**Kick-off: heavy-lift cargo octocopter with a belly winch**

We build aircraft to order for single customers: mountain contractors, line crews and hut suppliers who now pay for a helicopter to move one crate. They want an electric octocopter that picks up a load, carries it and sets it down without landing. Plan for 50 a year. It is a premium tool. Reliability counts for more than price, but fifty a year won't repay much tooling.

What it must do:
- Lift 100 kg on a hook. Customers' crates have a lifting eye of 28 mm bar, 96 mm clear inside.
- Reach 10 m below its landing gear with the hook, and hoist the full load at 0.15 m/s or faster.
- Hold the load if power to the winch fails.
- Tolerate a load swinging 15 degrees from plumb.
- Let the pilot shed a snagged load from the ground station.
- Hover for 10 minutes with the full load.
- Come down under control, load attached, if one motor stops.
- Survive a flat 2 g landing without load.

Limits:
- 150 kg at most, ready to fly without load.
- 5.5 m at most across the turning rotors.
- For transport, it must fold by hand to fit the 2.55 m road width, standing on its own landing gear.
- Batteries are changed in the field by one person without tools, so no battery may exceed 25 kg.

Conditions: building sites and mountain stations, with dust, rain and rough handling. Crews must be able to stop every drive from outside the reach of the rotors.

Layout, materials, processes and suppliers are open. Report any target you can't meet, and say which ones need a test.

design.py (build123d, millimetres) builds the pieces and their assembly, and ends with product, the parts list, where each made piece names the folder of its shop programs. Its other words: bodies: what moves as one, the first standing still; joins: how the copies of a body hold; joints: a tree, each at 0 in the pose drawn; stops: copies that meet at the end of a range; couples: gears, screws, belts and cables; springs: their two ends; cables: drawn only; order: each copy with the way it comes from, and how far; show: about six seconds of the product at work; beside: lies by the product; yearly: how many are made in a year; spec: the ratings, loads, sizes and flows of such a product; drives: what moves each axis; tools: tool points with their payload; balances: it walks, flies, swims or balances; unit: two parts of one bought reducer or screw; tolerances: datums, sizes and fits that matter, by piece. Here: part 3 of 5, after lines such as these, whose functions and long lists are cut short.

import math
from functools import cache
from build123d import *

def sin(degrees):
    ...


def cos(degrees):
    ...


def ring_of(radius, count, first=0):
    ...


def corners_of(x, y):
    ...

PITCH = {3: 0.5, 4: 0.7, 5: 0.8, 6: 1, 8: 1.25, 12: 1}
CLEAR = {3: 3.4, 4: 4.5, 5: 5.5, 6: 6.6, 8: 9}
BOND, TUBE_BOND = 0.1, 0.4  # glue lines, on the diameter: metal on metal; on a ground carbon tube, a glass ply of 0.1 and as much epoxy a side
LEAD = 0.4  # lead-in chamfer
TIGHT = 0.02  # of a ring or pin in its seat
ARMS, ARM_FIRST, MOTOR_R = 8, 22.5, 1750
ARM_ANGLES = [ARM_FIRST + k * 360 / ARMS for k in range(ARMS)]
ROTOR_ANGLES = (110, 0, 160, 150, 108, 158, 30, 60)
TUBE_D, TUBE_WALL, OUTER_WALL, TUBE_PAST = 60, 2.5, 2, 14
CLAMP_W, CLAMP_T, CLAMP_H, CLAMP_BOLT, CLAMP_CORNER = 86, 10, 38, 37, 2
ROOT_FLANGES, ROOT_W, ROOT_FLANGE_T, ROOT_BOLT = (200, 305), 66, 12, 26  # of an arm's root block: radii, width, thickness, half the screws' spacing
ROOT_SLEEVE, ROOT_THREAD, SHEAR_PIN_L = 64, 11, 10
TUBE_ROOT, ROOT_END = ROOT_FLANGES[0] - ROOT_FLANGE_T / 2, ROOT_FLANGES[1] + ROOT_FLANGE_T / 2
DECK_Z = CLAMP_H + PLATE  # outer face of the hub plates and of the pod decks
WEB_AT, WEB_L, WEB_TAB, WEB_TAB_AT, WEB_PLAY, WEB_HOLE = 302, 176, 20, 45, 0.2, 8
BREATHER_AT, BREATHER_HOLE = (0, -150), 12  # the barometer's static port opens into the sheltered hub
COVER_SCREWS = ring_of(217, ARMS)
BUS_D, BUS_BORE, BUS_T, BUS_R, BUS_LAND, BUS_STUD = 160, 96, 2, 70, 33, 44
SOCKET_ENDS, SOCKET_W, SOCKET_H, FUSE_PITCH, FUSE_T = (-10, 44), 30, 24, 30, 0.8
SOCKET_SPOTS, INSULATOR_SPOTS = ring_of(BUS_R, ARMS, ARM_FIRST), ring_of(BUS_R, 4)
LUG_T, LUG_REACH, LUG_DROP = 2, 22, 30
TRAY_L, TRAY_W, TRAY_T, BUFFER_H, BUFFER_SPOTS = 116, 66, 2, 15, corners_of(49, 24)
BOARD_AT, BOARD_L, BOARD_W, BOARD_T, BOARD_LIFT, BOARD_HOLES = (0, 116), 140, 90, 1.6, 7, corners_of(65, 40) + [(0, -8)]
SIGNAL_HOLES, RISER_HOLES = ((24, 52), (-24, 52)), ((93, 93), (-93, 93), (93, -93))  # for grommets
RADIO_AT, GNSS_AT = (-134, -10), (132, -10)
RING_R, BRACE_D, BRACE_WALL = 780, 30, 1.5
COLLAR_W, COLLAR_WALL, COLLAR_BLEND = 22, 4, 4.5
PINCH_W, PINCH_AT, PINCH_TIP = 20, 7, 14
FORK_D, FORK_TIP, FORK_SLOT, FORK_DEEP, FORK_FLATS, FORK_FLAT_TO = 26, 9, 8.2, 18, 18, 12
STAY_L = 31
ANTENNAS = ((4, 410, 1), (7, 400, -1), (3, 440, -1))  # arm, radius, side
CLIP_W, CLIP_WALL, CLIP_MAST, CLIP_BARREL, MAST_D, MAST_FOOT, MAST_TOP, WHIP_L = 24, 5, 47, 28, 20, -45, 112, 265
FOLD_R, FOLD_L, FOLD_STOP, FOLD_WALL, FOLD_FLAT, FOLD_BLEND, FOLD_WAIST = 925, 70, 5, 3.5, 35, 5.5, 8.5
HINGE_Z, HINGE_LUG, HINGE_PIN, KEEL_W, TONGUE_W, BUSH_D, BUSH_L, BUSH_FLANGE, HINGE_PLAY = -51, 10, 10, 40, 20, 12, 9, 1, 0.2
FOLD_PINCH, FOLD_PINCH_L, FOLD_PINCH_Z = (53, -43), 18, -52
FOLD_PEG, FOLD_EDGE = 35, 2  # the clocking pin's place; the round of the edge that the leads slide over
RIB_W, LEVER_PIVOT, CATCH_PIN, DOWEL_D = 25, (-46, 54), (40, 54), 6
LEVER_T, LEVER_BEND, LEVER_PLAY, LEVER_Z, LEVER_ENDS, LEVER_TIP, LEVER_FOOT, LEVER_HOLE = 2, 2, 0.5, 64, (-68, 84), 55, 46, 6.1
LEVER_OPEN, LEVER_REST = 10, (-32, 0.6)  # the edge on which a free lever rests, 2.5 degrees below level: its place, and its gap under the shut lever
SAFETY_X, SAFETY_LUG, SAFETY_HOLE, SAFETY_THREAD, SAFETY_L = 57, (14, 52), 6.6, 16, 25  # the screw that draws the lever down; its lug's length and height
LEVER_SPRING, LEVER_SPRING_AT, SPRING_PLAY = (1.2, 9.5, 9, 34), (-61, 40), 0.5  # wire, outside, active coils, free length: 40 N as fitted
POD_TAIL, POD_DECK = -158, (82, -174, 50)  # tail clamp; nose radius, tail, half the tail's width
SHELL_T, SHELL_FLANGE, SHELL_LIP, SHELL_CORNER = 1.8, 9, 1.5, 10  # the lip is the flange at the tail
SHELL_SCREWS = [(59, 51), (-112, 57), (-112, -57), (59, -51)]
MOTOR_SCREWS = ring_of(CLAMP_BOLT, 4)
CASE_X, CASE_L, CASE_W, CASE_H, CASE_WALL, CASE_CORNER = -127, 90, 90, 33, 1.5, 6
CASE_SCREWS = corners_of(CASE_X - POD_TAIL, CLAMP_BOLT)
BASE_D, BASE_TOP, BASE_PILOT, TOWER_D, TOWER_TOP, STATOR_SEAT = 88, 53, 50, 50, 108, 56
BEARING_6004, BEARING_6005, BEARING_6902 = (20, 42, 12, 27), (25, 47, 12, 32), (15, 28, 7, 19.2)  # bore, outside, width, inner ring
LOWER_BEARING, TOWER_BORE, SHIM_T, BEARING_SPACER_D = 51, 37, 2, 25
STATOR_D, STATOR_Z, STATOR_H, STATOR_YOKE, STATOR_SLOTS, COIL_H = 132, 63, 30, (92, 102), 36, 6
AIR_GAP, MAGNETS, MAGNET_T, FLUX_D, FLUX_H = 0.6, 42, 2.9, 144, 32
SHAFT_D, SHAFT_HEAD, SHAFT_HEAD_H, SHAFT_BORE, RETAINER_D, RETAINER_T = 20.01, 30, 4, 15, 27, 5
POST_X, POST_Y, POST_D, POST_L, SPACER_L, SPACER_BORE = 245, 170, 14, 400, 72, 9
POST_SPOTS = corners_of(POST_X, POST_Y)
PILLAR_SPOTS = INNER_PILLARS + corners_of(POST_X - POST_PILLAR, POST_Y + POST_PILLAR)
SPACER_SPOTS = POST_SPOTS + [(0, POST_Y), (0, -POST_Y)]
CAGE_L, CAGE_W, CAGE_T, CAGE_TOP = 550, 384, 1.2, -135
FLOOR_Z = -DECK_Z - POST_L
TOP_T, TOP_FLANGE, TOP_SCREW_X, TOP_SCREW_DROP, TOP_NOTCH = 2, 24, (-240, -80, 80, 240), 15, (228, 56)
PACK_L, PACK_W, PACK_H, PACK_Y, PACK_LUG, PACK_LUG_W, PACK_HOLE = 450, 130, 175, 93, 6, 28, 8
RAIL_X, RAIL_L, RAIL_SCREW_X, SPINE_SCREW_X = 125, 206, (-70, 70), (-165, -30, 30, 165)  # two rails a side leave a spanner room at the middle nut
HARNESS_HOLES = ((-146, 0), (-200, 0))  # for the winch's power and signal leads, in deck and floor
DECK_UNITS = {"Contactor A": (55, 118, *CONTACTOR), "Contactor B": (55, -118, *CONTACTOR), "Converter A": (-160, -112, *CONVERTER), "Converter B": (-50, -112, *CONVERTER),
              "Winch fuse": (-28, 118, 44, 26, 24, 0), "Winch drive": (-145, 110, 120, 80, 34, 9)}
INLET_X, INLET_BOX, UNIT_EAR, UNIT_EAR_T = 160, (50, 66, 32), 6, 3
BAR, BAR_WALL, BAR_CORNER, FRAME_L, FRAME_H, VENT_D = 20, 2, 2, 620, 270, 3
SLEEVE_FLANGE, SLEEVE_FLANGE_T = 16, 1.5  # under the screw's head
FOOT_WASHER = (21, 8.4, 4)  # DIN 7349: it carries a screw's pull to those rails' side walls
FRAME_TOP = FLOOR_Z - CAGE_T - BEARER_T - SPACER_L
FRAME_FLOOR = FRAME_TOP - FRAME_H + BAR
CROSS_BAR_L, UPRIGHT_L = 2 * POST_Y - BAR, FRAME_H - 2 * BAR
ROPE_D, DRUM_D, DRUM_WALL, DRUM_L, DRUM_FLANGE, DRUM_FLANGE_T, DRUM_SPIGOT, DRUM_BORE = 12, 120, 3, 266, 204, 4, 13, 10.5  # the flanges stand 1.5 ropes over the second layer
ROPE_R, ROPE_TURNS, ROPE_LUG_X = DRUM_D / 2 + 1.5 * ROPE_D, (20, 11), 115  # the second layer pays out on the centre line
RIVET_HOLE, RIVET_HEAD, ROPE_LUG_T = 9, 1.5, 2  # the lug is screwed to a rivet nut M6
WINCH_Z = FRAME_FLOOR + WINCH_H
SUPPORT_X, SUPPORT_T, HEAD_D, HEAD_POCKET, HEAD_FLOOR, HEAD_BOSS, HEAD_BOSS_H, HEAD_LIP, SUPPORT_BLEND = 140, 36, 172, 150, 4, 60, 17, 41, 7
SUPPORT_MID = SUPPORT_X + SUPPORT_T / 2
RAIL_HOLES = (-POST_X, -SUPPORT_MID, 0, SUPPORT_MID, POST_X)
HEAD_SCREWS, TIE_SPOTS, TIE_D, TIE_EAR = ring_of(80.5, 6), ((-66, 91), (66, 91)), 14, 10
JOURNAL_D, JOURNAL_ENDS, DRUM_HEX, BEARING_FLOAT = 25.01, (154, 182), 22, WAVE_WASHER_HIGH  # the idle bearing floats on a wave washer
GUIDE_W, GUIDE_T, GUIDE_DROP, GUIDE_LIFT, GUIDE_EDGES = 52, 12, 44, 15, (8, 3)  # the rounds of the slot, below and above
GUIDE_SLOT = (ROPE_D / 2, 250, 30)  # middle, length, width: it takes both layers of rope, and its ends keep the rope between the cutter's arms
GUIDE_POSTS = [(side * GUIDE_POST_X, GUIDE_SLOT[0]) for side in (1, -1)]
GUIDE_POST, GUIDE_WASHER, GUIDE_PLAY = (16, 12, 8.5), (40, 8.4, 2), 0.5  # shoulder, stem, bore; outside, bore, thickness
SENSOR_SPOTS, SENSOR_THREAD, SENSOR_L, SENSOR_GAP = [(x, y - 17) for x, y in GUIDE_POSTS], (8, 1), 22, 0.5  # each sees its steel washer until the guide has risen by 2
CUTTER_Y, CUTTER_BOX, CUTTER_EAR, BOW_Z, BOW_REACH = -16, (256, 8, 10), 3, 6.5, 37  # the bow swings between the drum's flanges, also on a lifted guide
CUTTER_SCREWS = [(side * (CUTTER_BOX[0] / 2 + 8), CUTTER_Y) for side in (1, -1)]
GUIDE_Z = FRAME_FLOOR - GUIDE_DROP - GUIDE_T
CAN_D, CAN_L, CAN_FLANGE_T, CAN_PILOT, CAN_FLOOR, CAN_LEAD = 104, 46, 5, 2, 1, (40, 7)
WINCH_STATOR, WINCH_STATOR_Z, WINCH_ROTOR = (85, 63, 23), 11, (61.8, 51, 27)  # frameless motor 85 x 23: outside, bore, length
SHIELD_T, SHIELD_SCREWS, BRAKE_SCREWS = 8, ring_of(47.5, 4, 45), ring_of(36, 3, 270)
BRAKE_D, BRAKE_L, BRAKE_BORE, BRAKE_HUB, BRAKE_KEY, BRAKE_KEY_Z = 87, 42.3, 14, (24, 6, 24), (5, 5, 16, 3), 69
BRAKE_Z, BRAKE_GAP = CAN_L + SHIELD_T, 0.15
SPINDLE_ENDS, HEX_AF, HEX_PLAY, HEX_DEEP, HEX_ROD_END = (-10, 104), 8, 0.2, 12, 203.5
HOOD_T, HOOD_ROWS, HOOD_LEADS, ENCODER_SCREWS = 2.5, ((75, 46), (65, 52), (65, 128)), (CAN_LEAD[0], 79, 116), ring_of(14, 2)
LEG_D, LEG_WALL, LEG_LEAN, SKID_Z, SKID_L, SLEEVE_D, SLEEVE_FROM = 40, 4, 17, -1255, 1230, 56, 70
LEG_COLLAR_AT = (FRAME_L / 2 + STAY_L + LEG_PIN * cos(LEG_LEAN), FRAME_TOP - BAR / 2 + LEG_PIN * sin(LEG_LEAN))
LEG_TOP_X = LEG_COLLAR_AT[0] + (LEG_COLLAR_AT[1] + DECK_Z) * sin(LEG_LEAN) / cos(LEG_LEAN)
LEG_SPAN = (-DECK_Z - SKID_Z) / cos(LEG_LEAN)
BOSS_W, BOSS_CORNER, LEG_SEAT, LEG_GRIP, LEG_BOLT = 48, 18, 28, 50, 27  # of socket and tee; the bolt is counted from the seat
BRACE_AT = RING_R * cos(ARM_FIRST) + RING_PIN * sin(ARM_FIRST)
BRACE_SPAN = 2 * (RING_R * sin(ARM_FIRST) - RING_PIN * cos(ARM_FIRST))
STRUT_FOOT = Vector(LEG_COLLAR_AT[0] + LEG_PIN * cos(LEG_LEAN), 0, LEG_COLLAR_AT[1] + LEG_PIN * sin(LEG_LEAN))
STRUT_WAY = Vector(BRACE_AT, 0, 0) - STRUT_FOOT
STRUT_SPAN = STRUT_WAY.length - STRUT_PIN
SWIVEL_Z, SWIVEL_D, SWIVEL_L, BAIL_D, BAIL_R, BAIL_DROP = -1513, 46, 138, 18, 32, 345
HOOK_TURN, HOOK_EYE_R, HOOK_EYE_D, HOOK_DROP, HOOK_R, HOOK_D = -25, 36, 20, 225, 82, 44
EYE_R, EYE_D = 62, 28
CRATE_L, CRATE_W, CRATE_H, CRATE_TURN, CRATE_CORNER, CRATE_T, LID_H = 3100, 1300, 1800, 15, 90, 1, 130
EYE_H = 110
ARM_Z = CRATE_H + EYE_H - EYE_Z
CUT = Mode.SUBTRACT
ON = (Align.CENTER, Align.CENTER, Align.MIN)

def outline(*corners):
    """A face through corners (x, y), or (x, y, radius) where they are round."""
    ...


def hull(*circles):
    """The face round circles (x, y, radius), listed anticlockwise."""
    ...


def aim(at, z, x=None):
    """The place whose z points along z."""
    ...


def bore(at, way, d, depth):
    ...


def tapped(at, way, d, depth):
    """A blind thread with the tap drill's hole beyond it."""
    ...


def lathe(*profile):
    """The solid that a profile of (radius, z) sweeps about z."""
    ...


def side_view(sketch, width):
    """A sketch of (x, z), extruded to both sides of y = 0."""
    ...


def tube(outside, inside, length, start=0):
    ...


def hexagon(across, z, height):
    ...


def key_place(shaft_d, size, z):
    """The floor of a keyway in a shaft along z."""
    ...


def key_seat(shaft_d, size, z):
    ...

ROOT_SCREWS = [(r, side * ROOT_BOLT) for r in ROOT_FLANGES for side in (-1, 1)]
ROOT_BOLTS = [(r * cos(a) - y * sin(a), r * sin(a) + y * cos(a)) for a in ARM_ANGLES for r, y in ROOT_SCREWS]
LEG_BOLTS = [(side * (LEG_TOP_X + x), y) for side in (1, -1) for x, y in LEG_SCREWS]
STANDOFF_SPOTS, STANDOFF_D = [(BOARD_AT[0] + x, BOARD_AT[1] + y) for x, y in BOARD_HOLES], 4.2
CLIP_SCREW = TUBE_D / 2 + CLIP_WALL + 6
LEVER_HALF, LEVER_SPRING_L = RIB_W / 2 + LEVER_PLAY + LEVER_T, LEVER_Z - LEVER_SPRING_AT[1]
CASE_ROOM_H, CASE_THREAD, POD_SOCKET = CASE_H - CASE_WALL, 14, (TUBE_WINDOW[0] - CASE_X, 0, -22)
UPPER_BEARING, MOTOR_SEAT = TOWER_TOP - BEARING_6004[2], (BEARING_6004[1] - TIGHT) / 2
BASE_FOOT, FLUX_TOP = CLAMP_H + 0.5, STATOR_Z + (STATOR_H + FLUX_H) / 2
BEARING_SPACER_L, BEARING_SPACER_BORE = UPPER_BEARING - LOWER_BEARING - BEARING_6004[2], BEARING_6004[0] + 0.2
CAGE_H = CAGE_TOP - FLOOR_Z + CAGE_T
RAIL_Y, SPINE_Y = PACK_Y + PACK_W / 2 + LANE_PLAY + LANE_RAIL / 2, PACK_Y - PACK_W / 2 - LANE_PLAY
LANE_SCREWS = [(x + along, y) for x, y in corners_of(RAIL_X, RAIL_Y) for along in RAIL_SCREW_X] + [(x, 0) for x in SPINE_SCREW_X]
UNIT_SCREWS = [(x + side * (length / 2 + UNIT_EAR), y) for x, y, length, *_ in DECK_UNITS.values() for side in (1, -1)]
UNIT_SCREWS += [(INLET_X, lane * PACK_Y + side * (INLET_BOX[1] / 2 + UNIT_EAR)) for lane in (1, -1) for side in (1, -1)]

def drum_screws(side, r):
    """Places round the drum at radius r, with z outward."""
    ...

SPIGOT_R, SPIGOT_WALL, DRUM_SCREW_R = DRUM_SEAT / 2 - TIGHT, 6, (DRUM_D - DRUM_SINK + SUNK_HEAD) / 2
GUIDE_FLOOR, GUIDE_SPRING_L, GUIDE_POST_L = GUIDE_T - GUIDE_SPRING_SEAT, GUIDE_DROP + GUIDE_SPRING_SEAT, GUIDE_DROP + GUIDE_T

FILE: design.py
CAN_SEAT, CAN_BORE, CAN_LIP = (BEARING_6902[1] - TIGHT / 2) / 2, (WINCH_STATOR[0] + BOND) / 2, 12
CAN_BEARING, SHIELD_BEARING, SHIELD_THREAD = CAN_FLOOR - BEARING_6902[2], CAN_L - CAN_PILOT, 10
CAN_OUTSIDE = ((CAN_SEAT + 4, CAN_BEARING - 3), (CAN_SEAT + 8, -CAN_PILOT), (HEAD_POCKET / 2 - 0.05, -CAN_PILOT), (HEAD_POCKET / 2 - 0.05, 0), (HEAD_D / 2, 0), (HEAD_D / 2, CAN_FLANGE_T),
               (CAN_D / 2, CAN_FLANGE_T), (CAN_D / 2, CAN_L))
CAN_INSIDE = ((CAN_BORE + LEAD, CAN_L), (CAN_BORE, CAN_L - LEAD), (CAN_BORE, WINCH_STATOR_Z), (CAN_BORE - 1.2, WINCH_STATOR_Z), (CAN_BORE - 1.2, CAN_FLOOR), (CAN_SEAT + LEAD, CAN_FLOOR),
              (CAN_SEAT, CAN_FLOOR - LEAD), (CAN_SEAT, CAN_BEARING), (CAN_LIP, CAN_BEARING), (CAN_LIP, CAN_BEARING - 3))


def make_winch_motor_housing():
    with BuildPart() as can:
        add(lathe(*CAN_OUTSIDE, *CAN_INSIDE))
        with Locations(*HEAD_SCREWS):
            Hole(CLEAR[5] / 2)
        add([tapped((x, y, CAN_L), (0, 0, -1), 4, SHIELD_THREAD) for x, y in SHIELD_SCREWS] + [bore((0, 0, CAN_LEAD[0]), (0, 1, 0), CAN_LEAD[1], CAN_D)], mode=CUT)
    return can.part


SHIELD_OUTSIDE = ((CAN_BORE - 0.03 - LEAD, SHIELD_BEARING), (CAN_BORE - 0.03, SHIELD_BEARING + LEAD), (CAN_BORE - 0.03, CAN_L), (CAN_D / 2, CAN_L), (CAN_D / 2, BRAKE_Z))
SHIELD_INSIDE = ((CAN_LIP, BRAKE_Z), (CAN_LIP, SHIELD_BEARING + BEARING_6902[2]), (CAN_SEAT, SHIELD_BEARING + BEARING_6902[2]), (CAN_SEAT, SHIELD_BEARING + LEAD), (CAN_SEAT + LEAD, SHIELD_BEARING))


def make_end_shield():
    with BuildPart() as shield:
        add(lathe(*SHIELD_OUTSIDE, *SHIELD_INSIDE))
        with Locations(*SHIELD_SCREWS):
            Hole(CLEAR[4] / 2)
        with Locations(*BRAKE_SCREWS):
            Hole(4 / 2)
    return shield.part


WINCH_ROTOR_Z, MAGNET_POCKET, HEX_PILOT_DEEP = WINCH_STATOR_Z - 2, (6.1, 2), HEX_DEEP + 3
SPINDLE_SEAT, SPINDLE_HUB, SPINDLE_TAIL = 15.01 / 2, (WINCH_ROTOR[1] - BOND / 2) / 2, (BRAKE_BORE - 0.02) / 2
SPINDLE_PROFILE = ((0, SPINDLE_ENDS[0]), (SPINDLE_SEAT - LEAD, SPINDLE_ENDS[0]), (SPINDLE_SEAT, SPINDLE_ENDS[0] + LEAD), (SPINDLE_SEAT, CAN_FLOOR), (9.5, CAN_FLOOR), (9.5, WINCH_ROTOR_Z - 3),
                   (27.5, WINCH_ROTOR_Z - 3), (27.5, WINCH_ROTOR_Z), (SPINDLE_HUB, WINCH_ROTOR_Z), (SPINDLE_HUB, WINCH_ROTOR_Z + WINCH_ROTOR[2] - LEAD), (SPINDLE_HUB - LEAD, WINCH_ROTOR_Z + WINCH_ROTOR[2]),
                   (9.5, WINCH_ROTOR_Z + WINCH_ROTOR[2]), (9.5, SHIELD_BEARING), (SPINDLE_SEAT, SHIELD_BEARING), (SPINDLE_SEAT, BRAKE_Z - 2), (SPINDLE_TAIL, BRAKE_Z - 1),
                   (SPINDLE_TAIL, SPINDLE_ENDS[1] - LEAD), (SPINDLE_TAIL - LEAD, SPINDLE_ENDS[1]), (0, SPINDLE_ENDS[1]))


def make_winch_motor_shaft():
    with BuildPart() as shaft:
        add(lathe(*SPINDLE_PROFILE))
        add([hexagon(HEX_AF + HEX_PLAY, SPINDLE_ENDS[0], HEX_DEEP), bore((0, 0, SPINDLE_ENDS[0]), (0, 0, 1), HEX_AF, HEX_PILOT_DEEP), bore((0, 0, SPINDLE_ENDS[1]), (0, 0, -1), *MAGNET_POCKET)], mode=CUT)
        add(key_seat(BRAKE_BORE, BRAKE_KEY, BRAKE_KEY_Z), mode=CUT)
    return shaft.part


HEX_ROD_L = HEX_ROD_END + SUPPORT_X + SUPPORT_T + SPINDLE_ENDS[0] + HEX_PILOT_DEEP - 0.5
HEX_ROD_NOSE = ((3.2, 0), (3.7, 0.5), (3.7, 3.5), (5.5, 5.3))  # it stops on the floor of the motor shaft's pilot hole
HEX_ROD_TAIL = ((5.5, HEX_ROD_L - 1.8), (3.7, HEX_ROD_L))


def make_drive_rod():
    """It floats between the motor shaft and the reducer's sun."""
    with BuildPart() as rod:
        add(hexagon(HEX_AF, 0, HEX_ROD_L))
        add(lathe((0, 0), *HEX_ROD_NOSE, *HEX_ROD_TAIL, (0, HEX_ROD_L)), mode=Mode.INTERSECT)
    return rod.part


def make_winch_stator():
    outside, inside, stack = WINCH_STATOR
    with BuildPart() as stator:
        add(tube(outside, inside, stack))
        with Locations((0, 0, stack / 2)), PolarLocations(inside / 2, 18):
            Box(2.4, 1.2, stack, mode=CUT)
    return stator.part


def make_winch_windings():
    outside, inside, stack = WINCH_STATOR
    with BuildPart() as windings:
        for z in (-5.5, stack):
            add(tube(outside - 4.4, inside + 2.6, 5.5, z))
    return windings.part


def make_winch_rotor():
    outside, inside, length = WINCH_ROTOR
    with BuildPart() as rotor:
        add(tube(outside, inside, length))
        with Locations((0, 0, length / 2)), PolarLocations(outside / 2, 20):
            Box(5, 0.5, length, mode=CUT)
    return rotor.part


def make_brake_body():
    """Flange, sleeves, armature and coil, drawn released."""
    hub, disc_z, _ = BRAKE_HUB
    with BuildPart() as body:
        add([tube(BRAKE_D, hub + 1, disc_z), tube(BRAKE_D, hub + 1, BRAKE_L - disc_z - 6, disc_z + 6)])
        add([bore((x, y, 0), (0, 0, 1), 8, BRAKE_L / 2) for x, y in BRAKE_SCREWS])
        with Locations(*BRAKE_SCREWS):
            Hole(4.3 / 2)
    return body.part


def keyway(bore_d, key, start, length):
    return Solid.make_box(key[0], bore_d / 2 + key[1] - key[3] + 0.3, length, Plane((-key[0] / 2, 0, start)))


def make_brake_disc():
    hub, start, end = BRAKE_HUB
    with BuildPart() as disc:
        add([tube(62, BRAKE_BORE, 6 - 2 * BRAKE_GAP, start + BRAKE_GAP), tube(hub, BRAKE_BORE, end - start - BRAKE_GAP, start + BRAKE_GAP)])
        add(keyway(BRAKE_BORE, BRAKE_KEY, start, end - start), mode=CUT)
    return disc.part


def make_encoder_magnet():
    with BuildPart() as magnet:
        Cylinder(3, 3, align=ON)
    return magnet.part


HOOD_END, CAN_SCREWS, HOOD_SCREWS = HOOD_ROWS[-1][1], HEAD_SCREWS[::2], HEAD_SCREWS[1::2]


def make_drum_encoder():
    with BuildPart() as encoder:
        Cylinder(20, HOOD_END - HOOD_T - SPINDLE_ENDS[1] - 2, align=(Align.CENTER, Align.CENTER, Align.MAX))
        add([bore((x, y, 0), (0, 0, -1), 3, 8) for x, y in ENCODER_SCREWS], mode=CUT)
    return encoder.part


def make_winch_hood():
    (r0, z0), (r1, z1), (r2, z2) = HOOD_ROWS
    seat, t = CAN_FLANGE_T, HOOD_T
    with BuildPart() as hood:
        add(lathe((r0 - t, seat), (HEAD_D / 2, seat), (HEAD_D / 2, seat + 3), (r0, seat + 3), (r0, z0, 4), (r1, z1, 2), (r2, z2, 8), (0, z2), (0, z2 - t), (r2 - t, z2 - t, 8 - t), (r1 - t, z1 - 1.4, 4), (r0 - t, z0 - 1.4, 2)))
        with BuildSketch(Plane.XY.offset(seat)):  # notches round the motor's own screws
            with PolarLocations(HEAD_D / 2, len(CAN_SCREWS)):
                SlotCenterToCenter(HEAD_D - 2 * HEAD_SCREWS[0][0], 10)
        extrude(amount=3, mode=CUT)
        add([bore((x, y, seat), (0, 0, 1), CLEAR[5], 3) for x, y in HOOD_SCREWS] + [bore((x, y, z2), (0, 0, -1), CLEAR[3], t) for x, y in ENCODER_SCREWS], mode=CUT)
        add([bore((0, 0, z), (0, 1, 0), 10, HEAD_D) for z in HOOD_LEADS], mode=CUT)
        with BuildSketch(Plane.XY.offset(z2)):  # cooling slots
            with PolarLocations(42, 12):
                SlotOverall(22, 5)
        extrude(amount=-t, mode=CUT)
    return hood.part


def make_reducer_case():
    """z = 0 lies on the support; the knob at its end frees the drum by hand."""
    pilot, flange = HEAD_POCKET / 2 - 0.05, HEAD_D / 2
    with BuildPart() as case:
        add(lathe((22.1, -18), (64, -18), (64, -4), (pilot, -4), (pilot, 0), (flange, 0), (flange, 6), (73, 6), (73, 26, 5), (36, 38), (14, 38), (14, 42), (24, 42), (24, 52, 3), (0, 52),
                  (0, 34.1), (9.55, 34.1), (9.55, 23), (61, 23), (61, -15), (22.1, -15)))
        with Locations(*HEAD_SCREWS):
            Hole(CLEAR[5] / 2)
    return case.part


def make_reducer_carrier():
    with BuildPart() as carrier:
        add(lathe((6, -18), (22, -18), (22, -14.9), (58, -14.9), (58, -6), (22, -6), (22, 7), (6, 7)))
        for x, y in ring_of(35, 3, 30):
            add([bore((x, y, -7), (0, 0, 1), 12, 16), bore((x, y, 8), (0, 0, 1), 50, 14.9)])
        add(hexagon(DRUM_HEX + HEX_PLAY, -18, 24.5), mode=CUT)
    return carrier.part


def make_reducer_sun():
    with BuildPart() as sun:
        add(bore((0, 0, 7.1), (0, 0, 1), 19, 26.9))
        add(hexagon(HEX_AF + HEX_PLAY, 7.1, 20.9), mode=CUT)
    return sun.part


# ---------------------------------------------------------------- hook and load
def make_swivel_socket():
    r, half = SWIVEL_D / 2, SWIVEL_L / 2
    with BuildPart() as socket:
        add(lathe((0, 0), (r, 0, 8), (r, -half), (8.05, -half), (8.05, 12 - half), (14.1, 12 - half), (14.1, 22.1 - half), (0, 22.1 - half)))
    return socket.part


def make_swivel_bail():
    r, half = SWIVEL_D / 2, SWIVEL_L / 2
    neck = (9.5, 12 - SWIVEL_L)
    lean = math.degrees(math.atan2(BAIL_R - neck[0], BAIL_DROP + neck[1]))
    with BuildPart() as bail:
        add(lathe((0, 22 - half), (14, 22 - half), (14, 12 - half), (8, 12 - half), (8, -half - 0.1), (r, -half - 0.1), (r, -SWIVEL_L, 4), (0, -SWIVEL_L)))
        with BuildLine(Plane.XZ) as path:
            bend = CenterArc((0, -BAIL_DROP), BAIL_R, 180 - lean, 180 + 2 * lean)
            for side in (-1, 1):
                Line((side * BAIL_R * cos(lean), BAIL_R * sin(lean) - BAIL_DROP), (side * neck[0], neck[1]))
        wire = path.wire()
        add(Solid.sweep(Plane(wire @ 0, z_dir=wire % 0) * Face(Wire.make_circle(BAIL_D / 2)), wire))
    return bail.part


# angle round the bowl, radius, thickness; the shank comes last
HOOK_ROWS = ((35, 118, 14), (5, 96, 26), (-40, 84, 36), (-90, HOOK_R, HOOK_D), (-135, HOOK_R, HOOK_D), (-180, 84, 43), (-220, 96, 38), (-250, 135, 32), (-267, HOOK_DROP - HOOK_EYE_R - 4, 24))


def make_hook():
    """The origin is the middle of its eye."""
    spine = [Vector(r * cos(a), 0, r * sin(a) - HOOK_DROP) for a, r, _ in HOOK_ROWS]
    ways = [spine[min(k + 1, len(spine) - 1)] - spine[max(k - 1, 0)] for k in range(len(spine))]
    with BuildPart() as hook:
        loft([Plane(at, x_dir=(0, 1, 0), z_dir=way) * Face(Wire.make_circle(row[2] / 2)) for at, way, row in zip(spine, ways, HOOK_ROWS)])
        Torus(HOOK_EYE_R, HOOK_EYE_D / 2 - 0.02, rotation=(90, 0, 0))
        add(side_view(hull((-6, -54, 8), (82, -172, 4)), 16))
    return hook.part


def crate_sketch(out):
    return outline(*[(x, y, CRATE_CORNER + out) for x, y in corners_of(CRATE_L / 2 + out, CRATE_W / 2 + out)])


def crate_rim(z, height, out):
    with BuildPart() as rim:
        extrude(Pos(0, 0, z) * crate_sketch(out), height)
        fillet(rim.edges().group_by(Axis.Z)[0] + rim.edges().group_by(Axis.Z)[-1], min(out, height / 2) - 2)
    return rim.part


def make_crate_body():
    top = CRATE_H - LID_H
    with BuildPart() as body:
        extrude(crate_sketch(0), top)
        add([crate_rim(0, 70, 22), crate_rim(top - 60, 60, 32)])
        with BuildPart(mode=Mode.PRIVATE) as beads:  # two beads round each corner
            add([crate_rim(z, 70, 16) for z in (0.2 * top, 0.68 * top)])
            Box(CRATE_L - 420, 2 * CRATE_W, 4 * top, mode=CUT)
            Box(2 * CRATE_L, CRATE_W - 300, 4 * top, mode=CUT)
        add(beads.part)
        extrude(Pos(0, 0, CRATE_T) * crate_sketch(-CRATE_T), top, mode=CUT)
    return body.part


def make_crate_lid():
    with BuildPart() as lid:
        extrude(crate_sketch(10), -LID_H)
        fillet(lid.edges().group_by(Axis.Z)[-1], 20)
        add(crate_rim(-LID_H, 44, 34))
        extrude(Pos(0, 0, -8) * crate_sketch(-CRATE_T), -LID_H, mode=CUT)
    return lid.part


def make_crate_corner():
    """A stacking corner with its rivets; the origin is the middle of the corner's round."""
    r, leg = CRATE_CORNER + 10, 150
    shape = lambda out: outline((-leg, r + out), (-leg, 20), (20, -leg), (r + out, -leg), (r + out, r + out, r + out))
    with BuildPart() as cap:
        extrude(Pos(0, 0, -80) * shape(10), 94)
        extrude(Pos(0, 0, -80) * shape(0), 80, mode=CUT)
        with Locations((-10, -10, 14)):
            Cone(52, 40, 16, align=ON)
        for along in (-110, -40):
            add([bore((along, r + 5, -42), (0, 1, 0), 26, 12), bore((r + 5, along, -42), (1, 0, 0), 26, 12)])
    return cap.part


def make_crate_handle():
    """Plate and hanging bail; z points out of the wall."""
    with BuildPart() as handle:
        with BuildSketch():
            RectangleRounded(380, 380, 30)
        extrude(amount=10)
        add(bore((-150, 120, 26), (1, 0, 0), 50, 300))
        with BuildSketch(Plane.XY.offset(12)):
            with Locations((0, -20)):
                RectangleRounded(350, 310, 50)
                RectangleRounded(290, 250, 22, mode=CUT)
        extrude(amount=28)
        add(bore((-120, -160, 34), (1, 0, 0), 46, 240))
    return handle.part


def make_crate_eye():
    with BuildPart() as eye:
        with BuildSketch():
            RectangleRounded(170, 170, 25)
        extrude(amount=14)
        Cone(40, 22, EYE_H - EYE_R, align=ON)
        with Locations((0, 0, EYE_H)):
            Torus(EYE_R, EYE_D / 2 - 0.05, rotation=(90, 0, 0))
    return eye.part

# ---------------------------------------------------------------- where the copies stand, in the order of assembly
# Every screw that has no lock nut gets thread locker; the thumb screws have a nylon patch.
PLACES, BODIES, JOINS, ORDER, JOINTS, STOPS, SPRINGS = {}, {"airframe": []}, [], [], [], [], []
UP, DOWN, FLIP, ALONG_X = (0, 0, 1), (0, 0, -1), Rot(180, 0, 0), Rot(0, 90, 0)
HUB = Pos(0, 0, ARM_Z)
ARM = [HUB * Rot(0, 0, angle) for angle in ARM_ANGLES]
FOLD = [arm * Pos(FOLD_R, 0) for arm in ARM]
POD = [arm * Pos(MOTOR_R, 0) * Rot(0 if k % 2 else 180, 0, 0) for k, arm in enumerate(ARM)]  # every second motor hangs below its arm
ROTOR = [pod * Rot(0, 0, (ROTOR_ANGLES[k] - ARM_ANGLES[k]) * (1 if k % 2 else -1)) for k, pod in enumerate(POD)]
SIDES = [HUB, HUB * Rot(0, 0, 180)]
WINCH = HUB * Pos(0, ROPE_R, WINCH_Z)
LEFT, RIGHT = WINCH * aim((0, 0, 0), (-1, 0, 0), (0, -1, 0)), WINCH * aim((0, 0, 0), (1, 0, 0), (0, 1, 0))
MOTOR, GEAR = LEFT * Pos(0, 0, SUPPORT_X + SUPPORT_T), RIGHT * Pos(0, 0, SUPPORT_X + SUPPORT_T)


def point(frame, at):
    return [round(v, 3) for v in (frame * Pos(*at)).position]


def heading(frame, way):
    return [round(v, 6) for v in ((frame * Pos(*way)).position - frame.position).normalized()]


def spread(frame, spots, z=0, turn=Location()):
    return [frame * Pos(x, y, z) * turn for x, y in spots]


def copy(piece, place, body="airframe"):
    PLACES.setdefault(piece, []).append(place)
    name = f"{piece}-{len(PLACES[piece])}"
    BODIES.setdefault(body, []).append(name)
    return name


def bring(steps, names, frame, way=UP, travel=40, **more):
    steps.append({"put": names, "from": heading(frame, way), "travel": travel, **more})
    return names


def put(steps, piece, place, way=UP, travel=40, body="airframe", **more):
    """One copy, which comes from way in its own frame."""
    return bring(steps, [copy(piece, place, body)], place, way, travel, **more)[0]


def put_all(steps, piece, places, way=UP, travel=40, body="airframe"):
    """Copies that all come from the same side."""
    return bring(steps, [copy(piece, place, body) for place in places], places[0], way, travel)


def screws(steps, size, places, body="airframe"):
    return put_all(steps, size, places, UP, int(size.rpartition("x")[2]) + 3, body)


def group(steps, name, parts, frame, way=UP, travel=100, **more):
    steps.append({"group": name, "steps": parts})
    bring(steps, ["@" + name], frame, way, travel, **more)


def bearing(steps, name, place, way, outer_body, inner_body):
    return bring(steps, [copy(name + " outer ring", place, outer_body), copy(name + " inner ring", place, inner_body)], place, way, 120)


def join(kind, first, *others):
    JOINS.extend([first, other, kind] for other in others)


def hinge(name, on, moves, frame, at, axis, stops=(), **more):
    JOINTS.append({"name": name, "type": "hinge", "on": on, "moves": moves, "at": point(frame, at), "axis": heading(frame, axis), **more})
    STOPS.extend({"joint": name, "at": value, "between": pair} for value, pair in stops)


def pinch(steps, piece, frame, d, way=(1, 0, 0), travel=100):
    """A collar and its pinch screw."""
    name = put(steps, piece, frame, way, travel)
    screws(steps, "Screw M5x20", [frame * aim((0, PINCH_W / 2, -d / 2 - COLLAR_WALL - PINCH_AT), (0, 1, 0))])
    return name


def pin_fork(steps, frame):
    screws(steps, "Screw M6x30", [frame * aim((0, FORK_FLATS / 2, 0), (0, 1, 0))])
    put(steps, "Lock nut M6", frame * aim((0, -FORK_FLATS / 2, 0), (0, -1, 0)), travel=15)


def brace(name, piece, frame, span, way, strut_side=None):
    """A tube with two bonded fork ends, from the frame's origin along its z."""
    steps, ends = [], (frame, frame * Pos(0, 0, span) * Rot(0, 180, 0))
    rod = put(steps, piece, frame)
    if strut_side is not None:
        join("clamp", rod, pinch(steps, "Strut collar", SIDES[strut_side] * aim((BRACE_AT, 0, 0), -STRUT_WAY, (0, 1, 0)), BRACE_D, travel=260))
    join("glue", rod, *[put(steps, "Fork end", end, DOWN) for end in ends])
    group(ORDER, name, steps, frame, way, 150)
    for end in ends:
        pin_fork(ORDER, end)


def fold_pinch(steps, k, side, body):
    screws(steps, "Screw M6x35", [FOLD[k] * aim((side * FOLD_PINCH[0], KEEL_W / 2, FOLD_PINCH[1]), (0, 1, 0))], body)


def peg(steps, frame, wall, way=(0, 1, 0), body="airframe"):
    """The pin that clocks a bonded part; it ends flush with the tube's bore."""
    return put(steps, "Clocking pin", frame * aim(Vector(way) * (TUBE_D / 2 - wall), way), travel=15, body=body)


def busbar(steps, name, frame):
    """A busbar with the lugs of both packs."""
    parts = []
    put(parts, "Busbar", frame)
    for turn in (0, 180):
        stud = frame * Rot(0, 0, turn) * Pos(0, BUS_STUD)
        put(parts, "Cable lug", stud, DOWN)
        screws(parts, "Screw M8x16", [stud * Pos(0, 0, BUS_T)])
        put(parts, "Lock nut M8", stud * Pos(0, 0, -LUG_T) * FLIP, travel=15)
    group(steps, name, parts, HUB)


def lay_out_busbars():
    steps, face = [], SOCKET_H / 2 + BUS_T
    busbar(steps, "minus busbar", HUB * Pos(0, 0, -face) * Rot(0, 0, 90))
    put_all(steps, "Insulator", spread(HUB, INSULATOR_SPOTS, -CLAMP_H), DOWN)
    screws(steps, "Screw M5x10", spread(HUB, INSULATOR_SPOTS, BUS_T - face))
    put_all(steps, "Arm socket", [arm * Pos(BUS_R, 0) for arm in ARM])
    screws(steps, "Screw M5x10", spread(HUB, SOCKET_SPOTS, -face, FLIP))
    busbar(steps, "plus busbar", HUB * Pos(0, 0, face - BUS_T))
    put_all(steps, "Arm fuse", [arm * Pos(BUS_R + FUSE_PITCH / 2, 0, face) for arm in ARM])
    screws(steps, "Screw M5x10", spread(HUB, SOCKET_SPOTS + ring_of(BUS_R + FUSE_PITCH, ARMS, ARM_FIRST), face + FUSE_T))
    group(ORDER, "busbars", steps, HUB)
    screws(ORDER, "Screw M5x10", spread(HUB, INSULATOR_SPOTS, -DECK_Z, FLIP))


def lay_out_inner_arm(k):
    steps = []
    arm = put(steps, "Inner tube", ARM[k] * Pos(TUBE_ROOT, 0) * ALONG_X)
    for number, (where, radius, side) in enumerate(ANTENNAS):
        if where == k:
            frame = ARM[k] * Pos(radius, 0) * Rot(0, 0, 0 if side > 0 else 180)
            clip = put(steps, "Antenna clip", frame, (-side, 0, 0), 320)
            screws(steps, "Screw M4x20", [frame * aim((0, 7, -CLIP_SCREW), (0, 1, 0))])
            put(steps, "Lock nut M4", frame * aim((0, -7, -CLIP_SCREW), (0, -1, 0)), travel=10)
            join("clamp", clip, arm)
            join("glue", clip, put(steps, "Antenna", frame * Pos(0, CLIP_MAST), travel=70))
            if number == 1:
                put(steps, "Whip antenna", frame * Pos(0, CLIP_MAST, MAST_FOOT), DOWN, 12)
    root = put(steps, "Root block", ARM[k], (-1, 0, 0), 130)
    join("glue", arm, root)  # on a ply of glass cloth, like all aluminium on carbon
    join("press", root, peg(steps, ARM[k] * Pos(ROOT_FLANGES[0], 0), TUBE_WALL))
    for side in (ARM[k], ARM[k] * FLIP):
        join("press", root, *put_all(steps, "Shear pin", spread(side, [(r, 0) for r in ROOT_FLANGES], DECK_Z - SHEAR_PIN_L), travel=15))
    join("clamp", arm, pinch(steps, "Ring collar", ARM[k] * Pos(RING_R, 0), TUBE_D, travel=170))
    half = put(steps, "Inner fold", FOLD[k], (1, 0, 0), 80)
    join("glue", half, arm)
    join("press", half, peg(steps, FOLD[k] * Pos(-FOLD_PEG, 0), TUBE_WALL))
    fold_pinch(steps, k, -1, "airframe")
    group(ORDER, f"inner arm {k + 1}", steps, HUB, travel=120)
    screws(ORDER, "Screw M6x12", spread(ARM[k], ROOT_SCREWS, -DECK_Z, FLIP))
    join("press", f"Arm socket-{k + 1}", put(ORDER, "Power plug", ARM[k] * Pos(BUS_R + SOCKET_ENDS[1], 0), (1, 0, 0), FOLD_R))  # the arm's harness is drawn in plug first


def lay_out_avionics():
    steps, top = [], HUB * Pos(0, 0, DECK_Z)
    upper = put(steps, "Upper plate", HUB * Pos(0, 0, CLAMP_H))
    join("press", upper, *put_all(steps, "Board standoff", spread(HUB, STANDOFF_SPOTS, CLAMP_H), DOWN))
    join("crimp", upper, *put_all(steps, "Cover nut", spread(top, COVER_SCREWS), travel=15))
    join("glue", upper, put(steps, "Breather", top * Pos(*BREATHER_AT)))
    put_all(steps, "Hub pillar", spread(HUB, PILLAR_SPOTS, -CLAMP_H), DOWN)
    screws(steps, "Button screw M4x10", spread(top, PILLAR_SPOTS))
    join("snap", upper, *put_all(steps, "Plate grommet", spread(HUB, [*SIGNAL_HOLES, *RISER_HOLES], CLAMP_H)))  # the silicone that fills them round the leads is left out
    put(steps, "Hub board", top * Pos(*BOARD_AT, BOARD_LIFT))
    screws(steps, "Button screw M3x6", spread(top, STANDOFF_SPOTS, BOARD_LIFT + BOARD_T))
    put_all(steps, "Rubber buffer", spread(top, BUFFER_SPOTS))
    put_all(steps, "Washer", spread(HUB, BUFFER_SPOTS, CLAMP_H, FLIP), travel=5)
    screws(steps, "Button screw M4x8", spread(HUB, BUFFER_SPOTS, CLAMP_H - 0.8, FLIP))
    tray = put(steps, "Controller tray", top * Pos(0, 0, BUFFER_H))
    screws(steps, "Button screw M4x6", spread(top, BUFFER_SPOTS, BUFFER_H + TRAY_T))
    join("glue", tray, put(steps, "Flight controller", top * Pos(0, 0, BUFFER_H + TRAY_T)))
    join("glue", upper, put(steps, "Radio", top * Pos(*RADIO_AT)), put(steps, "Satellite receiver", top * Pos(*GNSS_AT)))
    group(ORDER, "upper plate", steps, HUB)
    return upper


def lay_out_hub():
    lower = put(ORDER, "Lower plate", HUB * Pos(0, 0, -DECK_Z))
    join("snap", lower, *put_all(ORDER, "Plate grommet", spread(HUB, RISER_HOLES[:2], -DECK_Z)))
    put_all(ORDER, "Cage post", spread(HUB, POST_SPOTS, FLOOR_Z), DOWN)
    screws(ORDER, "Screw M8x20", spread(HUB, POST_SPOTS, -CLAMP_H))
    for side in SIDES:
        put(ORDER, "Leg socket", side * Pos(LEG_TOP_X, 0, -DECK_Z) * Rot(0, -LEG_LEAN, 0), DOWN)
    screws(ORDER, "Screw M6x16", spread(HUB, LEG_BOLTS, -CLAMP_H))
    lay_out_busbars()
    for k in range(ARMS):
        lay_out_inner_arm(k)
    webs = put_all(ORDER, "Side web", [HUB * Rot(0, 0, k * 360 / ARMS) * aim((WEB_AT, 0, 0), (1, 0, 0), (0, 1, 0)) for k in range(ARMS)], (0, 1, 0))
    join("glue", lower, *webs)
    join("glue", lay_out_avionics(), *webs)
    screws(ORDER, "Button screw M4x10", spread(HUB, PILLAR_SPOTS, -DECK_Z, FLIP))
    screws(ORDER, "Screw M6x12", spread(HUB, ROOT_BOLTS, DECK_Z))
    for k in range(ARMS):
        brace(f"brace {k + 1}", "Brace tube", HUB * Rot(0, 0, k * 360 / ARMS) * aim((BRACE_AT, -BRACE_SPAN / 2, 0), (0, 1, 0), (-1, 0, 0)), BRACE_SPAN, (-1, 0, 0), {0: 0, ARMS // 2: 1}.get(k))


def lay_out_cage():
    steps, top = [], HUB * Pos(0, 0, CAGE_TOP)
    deck = put(steps, "Cage deck", top)
    join("press", deck, *put_all(steps, "Clinch nut", spread(top, UNIT_SCREWS, -TOP_T, FLIP), travel=5))
    for side in SIDES:
        join("press", deck, *put_all(steps, "Clinch nut", [side * aim((x, CAGE_W / 2 - CAGE_T - TOP_T, CAGE_TOP - TOP_SCREW_DROP), (0, -1, 0)) for x in TOP_SCREW_X], travel=200))
    join("snap", deck, *put_all(steps, "Deck grommet", spread(top, HARNESS_HOLES, -TOP_T)))
    for name, (x, y, *_) in DECK_UNITS.items():
        put(steps, name.removesuffix(" A").removesuffix(" B"), top * Pos(x, y))
    inlets = put_all(steps, "Battery inlet", spread(top, ((INLET_X, PACK_Y), (INLET_X, -PACK_Y))))
    screws(steps, "Screw M4x8", spread(top, UNIT_SCREWS, UNIT_EAR_T))
    group(ORDER, "cage deck", steps, HUB, DOWN, 400)
    steps, floor = [], HUB * Pos(0, 0, FLOOR_Z - CAGE_T)
    join("snap", put(steps, "Battery cage", floor), *put_all(steps, "Floor grommet", spread(floor, HARNESS_HOLES), travel=CAGE_H))
    put_all(steps, "Pack rail", [side * Pos(x, RAIL_Y, FLOOR_Z) for side in SIDES for x in (RAIL_X, -RAIL_X)], travel=CAGE_H)
    put(steps, "Pack spine", HUB * Pos(0, 0, FLOOR_Z), travel=CAGE_H)
    put_all(steps, "Tapping screw", spread(floor, LANE_SCREWS, 0, FLIP), travel=10)
    group(ORDER, "cage", steps, HUB, DOWN, 320)
    for side in SIDES:
        screws(ORDER, "Button screw M4x6", [side * aim((x, CAGE_W / 2, CAGE_TOP - TOP_SCREW_DROP), (0, 1, 0)) for x in TOP_SCREW_X])
    return inlets


def lay_out_winch_motor():
    steps = []
    can = put(steps, "Winch motor housing", MOTOR)
    outer, inner = bearing(steps, "Winch motor bearing", MOTOR * Pos(0, 0, CAN_BEARING), UP, "airframe", "winch rotor")
    at = MOTOR * Pos(0, 0, WINCH_STATOR_Z)
    join("glue", can, bring(steps, [copy("Winch stator", at), copy("Winch windings", at)], at, UP, 60)[0])
    parts = []
    shaft = put(parts, "Winch motor shaft", MOTOR, body="winch rotor")
    join("glue", shaft, put(parts, "Winch rotor", MOTOR * Pos(0, 0, WINCH_ROTOR_Z), UP, 110, "winch rotor"), put(parts, "Encoder magnet", MOTOR * Pos(0, 0, SPINDLE_ENDS[1] - MAGNET_POCKET[1]), body="winch rotor"))
    group(steps, "winch rotor", parts, MOTOR, UP, 70)
    rear_outer, rear_inner = bearing(steps, "Winch motor bearing", MOTOR * Pos(0, 0, SHIELD_BEARING), UP, "airframe", "winch rotor")
    join("press", shaft, inner, rear_inner)
    join("press", can, outer)
    join("press", put(steps, "End shield", MOTOR, travel=70), rear_outer)
    screws(steps, "Screw M4x16", spread(MOTOR, SHIELD_SCREWS, BRAKE_Z))
    put(steps, "Brake key", MOTOR * key_place(BRAKE_BORE, BRAKE_KEY, BRAKE_KEY_Z), UP, 10, "winch rotor")
    at = MOTOR * Pos(0, 0, BRAKE_Z)
    bring(steps, [copy("Brake body", at), copy("Brake disc", at, "winch rotor")], at, UP, 60)
    screws(steps, "Screw M4x50", spread(at, BRAKE_SCREWS, BRAKE_L))
    return steps


def lay_out_winch():
    steps, drum = [], []
    barrel = put(drum, "Drum barrel", RIGHT, body="drum")
    ends = put(drum, "Drum idle end", LEFT, body="drum"), put(drum, "Drum driven end", RIGHT, body="drum")
    join("glue", barrel, *ends)
    for at in drum_screws(1, DRUM_SCREW_R) + drum_screws(-1, DRUM_SCREW_R):
        screws(drum, "Countersunk screw M4x10", [RIGHT * at.location], "drum")
    group(steps, "drum", drum, HUB)
    anchor = RIGHT * aim((0, DRUM_D / 2, ROPE_LUG_X), (0, 1, 0))
    join("crimp", barrel, put(steps, "Rivet nut", anchor, body="drum"))
    join("linked", barrel, put(steps, "Rope", RIGHT, body="drum", in_place="wound"))
    screws(steps, "Button screw M6x20", [anchor * Pos(0, 0, RIVET_HEAD + ROPE_LUG_T)], "drum")
    for frame, piece, end in zip((LEFT, RIGHT), ("Motor support", "Gear support"), ends):
        at = frame * Pos(0, 0, SUPPORT_X)
        outer, inner = bearing(steps, "Drum bearing", at, UP, "airframe", "drum")
        join("press", end, inner)
        if frame is LEFT:
            put(steps, "Wave washer", at * Pos(0, 0, BEARING_6005[2]))
        support = put(steps, piece, at, travel=60)
    join("press", outer, support)
    put_all(steps, "Tie bar", spread(RIGHT, TIE_SPOTS), (0, 1, 0))
    for frame in (MOTOR, GEAR):
        screws(steps, "Screw M6x50", spread(frame, TIE_SPOTS))
    bring(steps, [copy("Reducer case", GEAR), copy("Reducer carrier", GEAR, "drum"), copy("Reducer sun", GEAR, "winch rotor")], GEAR, UP, 40)
    screws(steps, "Screw M5x16", spread(GEAR, HEAD_SCREWS, 6))
    put(steps, "Drive rod", RIGHT * Pos(0, 0, HEX_ROD_END - HEX_ROD_L), DOWN, 400, "winch rotor")
    group(steps, "winch motor", lay_out_winch_motor(), MOTOR, UP, 30)
    screws(steps, "Screw M5x12", spread(MOTOR, CAN_SCREWS, CAN_FLANGE_T))
    hood = []
    put(hood, "Winch hood", MOTOR)
    put(hood, "Drum encoder", MOTOR * Pos(0, 0, HOOD_END - HOOD_T), DOWN, 130)
    screws(hood, "Button screw M3x8", spread(MOTOR, ENCODER_SCREWS, HOOD_END))
    group(steps, "winch hood", hood, MOTOR, UP, 110)
    screws(steps, "Screw M5x16", spread(MOTOR, HOOD_SCREWS, CAN_FLANGE_T + 3))
    put_all(steps, "Load cell", spread(HUB, corners_of(SUPPORT_MID, POST_Y), FRAME_FLOOR), DOWN)
    return steps


def lay_out_guide(steps):
    parts, frame, top = [], HUB * Pos(0, 0, GUIDE_Z), HUB * Pos(0, 0, GUIDE_Z + GUIDE_T)
    guide = put(parts, "Rope guide", frame, body="guide")
    put_all(parts, "Hook limit sensor", spread(frame, SENSOR_SPOTS, SENSOR_GAP), body="guide")
    cutter = bring(parts, [copy("Line cutter", top, "guide"), copy("Cutter bow", top, "cutter bow")], top)
    screws(parts, "Button screw M3x8", spread(top, CUTTER_SCREWS, CUTTER_EAR), "guide")
    posts = put_all(parts, "Guide post", spread(frame, GUIDE_POSTS), travel=60)
    springs = put_all(parts, "Guide spring", spread(frame, GUIDE_POSTS, GUIDE_FLOOR), travel=60)
    group(steps, "rope guide", parts, HUB, DOWN)
    washers = put_all(steps, "Guide washer", spread(frame, GUIDE_POSTS, 0, FLIP))
    screws(steps, "Screw M8x80", spread(frame, GUIDE_POSTS, -GUIDE_WASHER[2], FLIP))
    for name, (x, y) in zip(springs, GUIDE_POSTS):
        SPRINGS.append({"copy": name, "from": ["guide", point(frame, (x, y, GUIDE_FLOOR))], "to": ["airframe", point(frame, (x, y, GUIDE_POST_L))]})
    JOINTS.append({"name": "guide", "type": "slide", "on": "airframe", "moves": "guide", "at": point(frame, (0, GUIDE_SLOT[0], 0)), "axis": list(UP), "range": [0, GUIDE_LIFT]})
    STOPS.extend({"joint": "guide", "at": value, "between": [guide, stop]} for value, stop in ((0, washers[0]), (GUIDE_LIFT, posts[0])))
    hinge("cutter bow", "guide", "cutter bow", top, (0, CUTTER_Y, BOW_Z), (-1, 0, 0), range=[0, 90], holds_by=cutter)


def lay_out_winch_frame():
    weldment, side_x, grip = [], FRAME_L / 2 - BAR / 2, BAR + SLEEVE_FLANGE_T
    for z in (FRAME_FLOOR - BAR / 2, FRAME_TOP - BAR / 2):
        rails = put_all(weldment, "Frame lower rail" if z < FRAME_FLOOR else "Frame rail", spread(HUB, ring_of(POST_Y, 2, 90), z))
        bars = put_all(weldment, "Frame cross bar" if z < FRAME_FLOOR else "Frame stay bar", spread(HUB, ring_of(side_x, 2), z, Rot(0, 0, 90)))
        for bar in bars:
            join("weld", bar, *rails)  # TIG
        if z < FRAME_FLOOR:
            uprights = put_all(weldment, "Frame upright", spread(HUB, corners_of(side_x, POST_Y), FRAME_FLOOR + UPRIGHT_L / 2, ALONG_X), (-1, 0, 0))
        join("weld", rails[0], *uprights[:2])
        join("weld", rails[1], *uprights[2:])
    steps = []
    group(steps, "weldment", weldment, HUB)
    for rail, y in zip(rails, (POST_Y, -POST_Y)):  # the upper rails
        join("glue", rail, *put_all(steps, "Rail sleeve", spread(HUB, [(x, y) for x in RAIL_HOLES[::2]], z), DOWN, 25))
    for bar, side in zip(bars, SIDES):
        join("glue", bar, put(steps, "Stay sleeve", side * Pos(side_x, 0, z) * ALONG_X, DOWN, 25))
    for piece, plug in (("Frame rail", "Tube plug"), ("Frame lower rail", "Lower tube plug")):
        for k, rail in enumerate(PLACES[piece]):
            for way in (1, -1):
                join("press", f"{piece}-{k + 1}", put(steps, plug, rail * aim((way * FRAME_L / 2, 0, 0), (way, 0, 0), (0, 1, 0)), travel=15))
    group(steps, "winch", lay_out_winch(), HUB, path=[[0, 0, 40], [25, 0, 0], [0, -500, 0]])
    feet = corners_of(SUPPORT_MID, POST_Y)
    put_all(steps, "Foot washer", spread(HUB, feet, FRAME_FLOOR - BAR, FLIP), travel=10)
    screws(steps, "Screw M8x35", spread(HUB, feet, FRAME_FLOOR - BAR - FOOT_WASHER[2], FLIP))
    lay_out_guide(steps)
    put_all(ORDER, "Floor bearer", spread(HUB, ((-POST_X, 0), (0, 0), (POST_X, 0)), FRAME_TOP + SPACER_L), DOWN)
    put_all(ORDER, "Frame spacer", spread(HUB, SPACER_SPOTS, FRAME_TOP), DOWN)
    group(ORDER, "winch frame", steps, HUB, DOWN)
    for x, y in SPACER_SPOTS:  # the key reaches them through the lower rails
        put(ORDER, "Screw M8x120", HUB * Pos(x, y, FRAME_TOP - grip) * FLIP, path=[[0, 0, -125], [0, y, 0]])
    for x, y in SPACER_SPOTS[len(POST_SPOTS):]:
        put(ORDER, "Lock nut M8", HUB * Pos(x, y, FLOOR_Z), path=[[0, 0, 30], [0, -y / 2, 0], [CAGE_L, 0, 0]])


def cross_bolt(steps, frame, z):
    screws(steps, "Screw M5x55", [frame * aim((0, BOSS_W / 2, z), (0, 1, 0))])
    put(steps, "Lock nut M5", frame * aim((0, -BOSS_W / 2, z), (0, -1, 0)), travel=10)


def lay_out_leg(k):
    steps, side = [], SIDES[k]
    top = PLACES["Leg socket"][k]
    foot = top * Pos(0, 0, -LEG_SPAN)
    leg = put(steps, "Leg tube", top)
    at = side * aim((LEG_COLLAR_AT[0], 0, LEG_COLLAR_AT[1]), (0, -1, 0), (sin(LEG_LEAN), 0, -cos(LEG_LEAN)))
    join("clamp", leg, pinch(steps, "Leg collar", at, LEG_D, (1, 0, 0), 800))
    tee = put(steps, "Skid tee", foot, DOWN, 60)
    cross_bolt(steps, foot, LEG_SEAT + LEG_BOLT)
    skid = put(steps, "Skid tube", foot * Rot(90, 0, 0), travel=700)
    join("glue", tee, leg, skid)
    join("glue", skid, *[put(steps, "Skid sleeve", foot * Rot(turn, 0, 0), travel=600) for turn in (90, -90)])
    group(ORDER, f"leg {k + 1}", steps, top, DOWN, 600)
    cross_bolt(ORDER, top, -LEG_SEAT - LEG_BOLT)
    stay = side * aim((FRAME_L / 2 + STAY_L, 0, FRAME_TOP - BAR / 2), (-1, 0, 0), (0, 0, 1))
    put(ORDER, "Leg stay", stay, (-1, 0, 0), 35)
    screws(ORDER, "Screw M6x35", [stay * Pos(0, 0, STAY_L + BAR + SLEEVE_FLANGE_T)])
    pin_fork(ORDER, stay)
    way = STRUT_WAY.normalized()
    brace(f"strut {k + 1}", "Strut tube", side * aim(STRUT_FOOT, way, (way.Z, 0, -way.X)), STRUT_SPAN, (1, 0, 0))


def lay_out_motor(k):
    steps, pod, arm, rotor = [], POD[k], f"arm {k + 1}", f"rotor {k + 1}"
    base = put(steps, "Motor base", pod, body=arm)
    rings = [bearing(steps, "Motor bearing", pod * Pos(0, 0, UPPER_BEARING), UP, arm, rotor)]
    put(steps, "Bearing spacer", pod * Pos(0, 0, UPPER_BEARING - BEARING_SPACER_L), DOWN, 70, rotor)
    rings.append(bearing(steps, "Motor bearing", pod * Pos(0, 0, LOWER_BEARING), DOWN, arm, rotor))
    join("press", base, *[outer for outer, _ in rings])  # with retaining compound, as the base runs warm
    at = pod * Pos(0, 0, STATOR_Z)
    join("glue", base, bring(steps, [copy("Stator stack", at, arm), copy("Stator windings", at, arm)], at, UP, 60)[0])
    parts = []
    bell = put(parts, "Motor bell", ROTOR[k], body=rotor)
    join("glue", bell, put(parts, "Magnet ring", pod * Pos(0, 0, FLUX_TOP - FLUX_H), DOWN, 60, rotor))
    shaft = put(parts, "Motor shaft", pod, UP, 90, rotor)
    join("press", shaft, bell, *[inner for _, inner in rings])
    put(parts, "Shim ring", pod * Pos(0, 0, TOWER_TOP), DOWN, 70, rotor)
    group(steps, f"bell {k + 1}", parts, pod, UP, 70)
    put(steps, "Bearing retainer", pod * Pos(0, 0, LOWER_BEARING - RETAINER_T), DOWN, 20, rotor)
    join("glue", shaft, *screws(steps, "Button screw M8x16", [pod * Pos(0, 0, LOWER_BEARING - RETAINER_T) * FLIP], rotor))  # high-strength thread locker
    return steps


def lay_out_pod(k):
    pod, arm, n = POD[k], f"arm {k + 1}", k + 1
    deck, case, at = [], [], pod * Pos(CASE_X, 0, DECK_Z)
    put(deck, "Pod deck", pod * Pos(0, 0, CLAMP_H), body=arm)
    group(deck, f"motor {n}", lay_out_motor(k), pod)
    shell, board = put(case, "Controller case", at, body=arm), put(case, "Controller board", at * Pos(0, 0, CASE_ROOM_H), DOWN, body=arm)
    join("glue", shell, board)  # potted; the compound is left out
    group(deck, f"controller {n}", case, pod)
    short = [MOTOR_SCREWS[0], MOTOR_SCREWS[2]] + [(CASE_X + x, y) for x, y in CASE_SCREWS if x > 0]
    screws(deck, "Screw M6x12", spread(pod, short, CLAMP_H, FLIP), arm)
    join("press", board, put(deck, "Power plug", at * Pos(0, 0, CASE_ROOM_H) * Pos(POD_SOCKET) * ALONG_X, (1, 0, 0), 30, arm))  # the harness reaches out of the tube's window for this
    group(ORDER, f"pod {n}", deck, pod)
    screws(ORDER, "Screw M6x90", spread(pod, [(x, y) for x in (0, POD_TAIL) for y in (CLAMP_BOLT, -CLAMP_BOLT)], -CLAMP_H, FLIP), arm)
    put(ORDER, "Pod shell", pod, DOWN, 100, arm)
    screws(ORDER, "Button screw M3x6", spread(pod, SHELL_SCREWS, CLAMP_H - SHELL_T, FLIP), arm)


def lay_out_lock(k):
    """Returns the catch pin."""
    steps, fold, n = [], FOLD[k], k + 1
    lever, safety, (x, z) = f"lever {n}", f"safety screw {n}", LEVER_SPRING_AT
    pivot, tip = (fold * aim((at[0], -LEVER_HALF, at[1]), (0, 1, 0)) for at in (LEVER_PIVOT, CATCH_PIN))
    SPRINGS.append({"copy": put(ORDER, "Lever spring", fold * Pos(x, 0, z)), "from": ["airframe", point(fold, (x, 0, z))], "to": [lever, point(fold, (x, 0, LEVER_Z))]})
    link, catch = put(steps, "Lock lever", fold, body=lever), put(steps, "Catch pin", tip, travel=45, body=lever)
    put(steps, "Lock nut M5", tip * FLIP, travel=15, body=lever)
    group(ORDER, lever, steps, fold)
    join("press", f"Inner fold-{n}", put(ORDER, "Dowel pin", pivot))
    at = fold * Pos(SAFETY_X, 0, LEVER_Z + LEVER_T)
    screw = put(ORDER, "Safety screw", at, body=safety)
    JOINTS.append({"name": safety, "type": "screw", "on": f"arm {n}", "moves": safety, "at": point(at, (0, 0, 0)), "axis": heading(at, UP), "pitch": PITCH[5], "range": [0, SAFETY_OUT], "comes_out": True})
    hinge(lever, "airframe", lever, pivot, (0, 0, LEVER_HALF), DOWN, ((0, [catch, f"Outer fold-{n}"]), (LEVER_OPEN, [link, f"Inner fold-{n}"])),
          range=[0, LEVER_OPEN], after={safety: SAFETY_OUT}, holds_by=[screw, link])
    return catch


def lay_out_outer_arm(k):
    steps, pod, fold, n = [], POD[k], FOLD[k], k + 1
    arm = f"arm {n}"
    outer = put(steps, "Outer tube", pod, body=arm)
    half = put(steps, "Outer fold", fold, (-1, 0, 0), 80, arm)
    join("glue", half, outer)
    join("press", half, peg(steps, fold * Pos(FOLD_PEG, 0), OUTER_WALL, body=arm))
    fold_pinch(steps, k, 1, arm)
    join("press", half, *[put(steps, "Hinge bush", fold * aim((0, y * TONGUE_W / 2, HINGE_Z), (0, y, 0)), travel=15, body=arm) for y in (1, -1)])
    for station in (pod, pod * Pos(POD_TAIL, 0)):
        near, far = put(steps, "Tube clamp", station, body=arm), put(steps, "Tube clamp", station * FLIP, body=arm)
        join("glue", outer, near, far)
        join("press", far, peg(steps, station, OUTER_WALL, DOWN, arm))
    group(ORDER, f"outer arm {n}", steps, fold, (1, 0, 0), 120)
    put(ORDER, "Hinge pin", fold * aim((0, -KEEL_W / 2, HINGE_Z), (0, 1, 0)), travel=60)
    put(ORDER, "Lock nut M8", fold * aim((0, -KEEL_W / 2, HINGE_Z), (0, -1, 0)), travel=15)
    catch = lay_out_lock(k)
    lay_out_pod(k)
    sense = 1 if k % 2 else -1  # the rotor is turned across the arm, and its blades are laid along it
    stowed = {f"rotor {n}": (ARM_ANGLES[k] - ROTOR_ANGLES[k] + 270) % 360 - 180, f"blade {n}a": 90 * sense, f"blade {n}b": -90 * sense}
    hinge(f"fold {n}", "airframe", arm, fold, (0, 0, HINGE_Z), (0, 1, 0), [(value, [half, f"Inner fold-{n}"]) for value in (0, 90)],
          range=[0, 90], after={f"safety screw {n}": SAFETY_OUT, f"lever {n}": LEVER_OPEN, **stowed}, holds_by=[catch, half])
    hinge(f"rotor {n}", arm, f"rotor {n}", ARM[k], (MOTOR_R, 0, 0), UP)
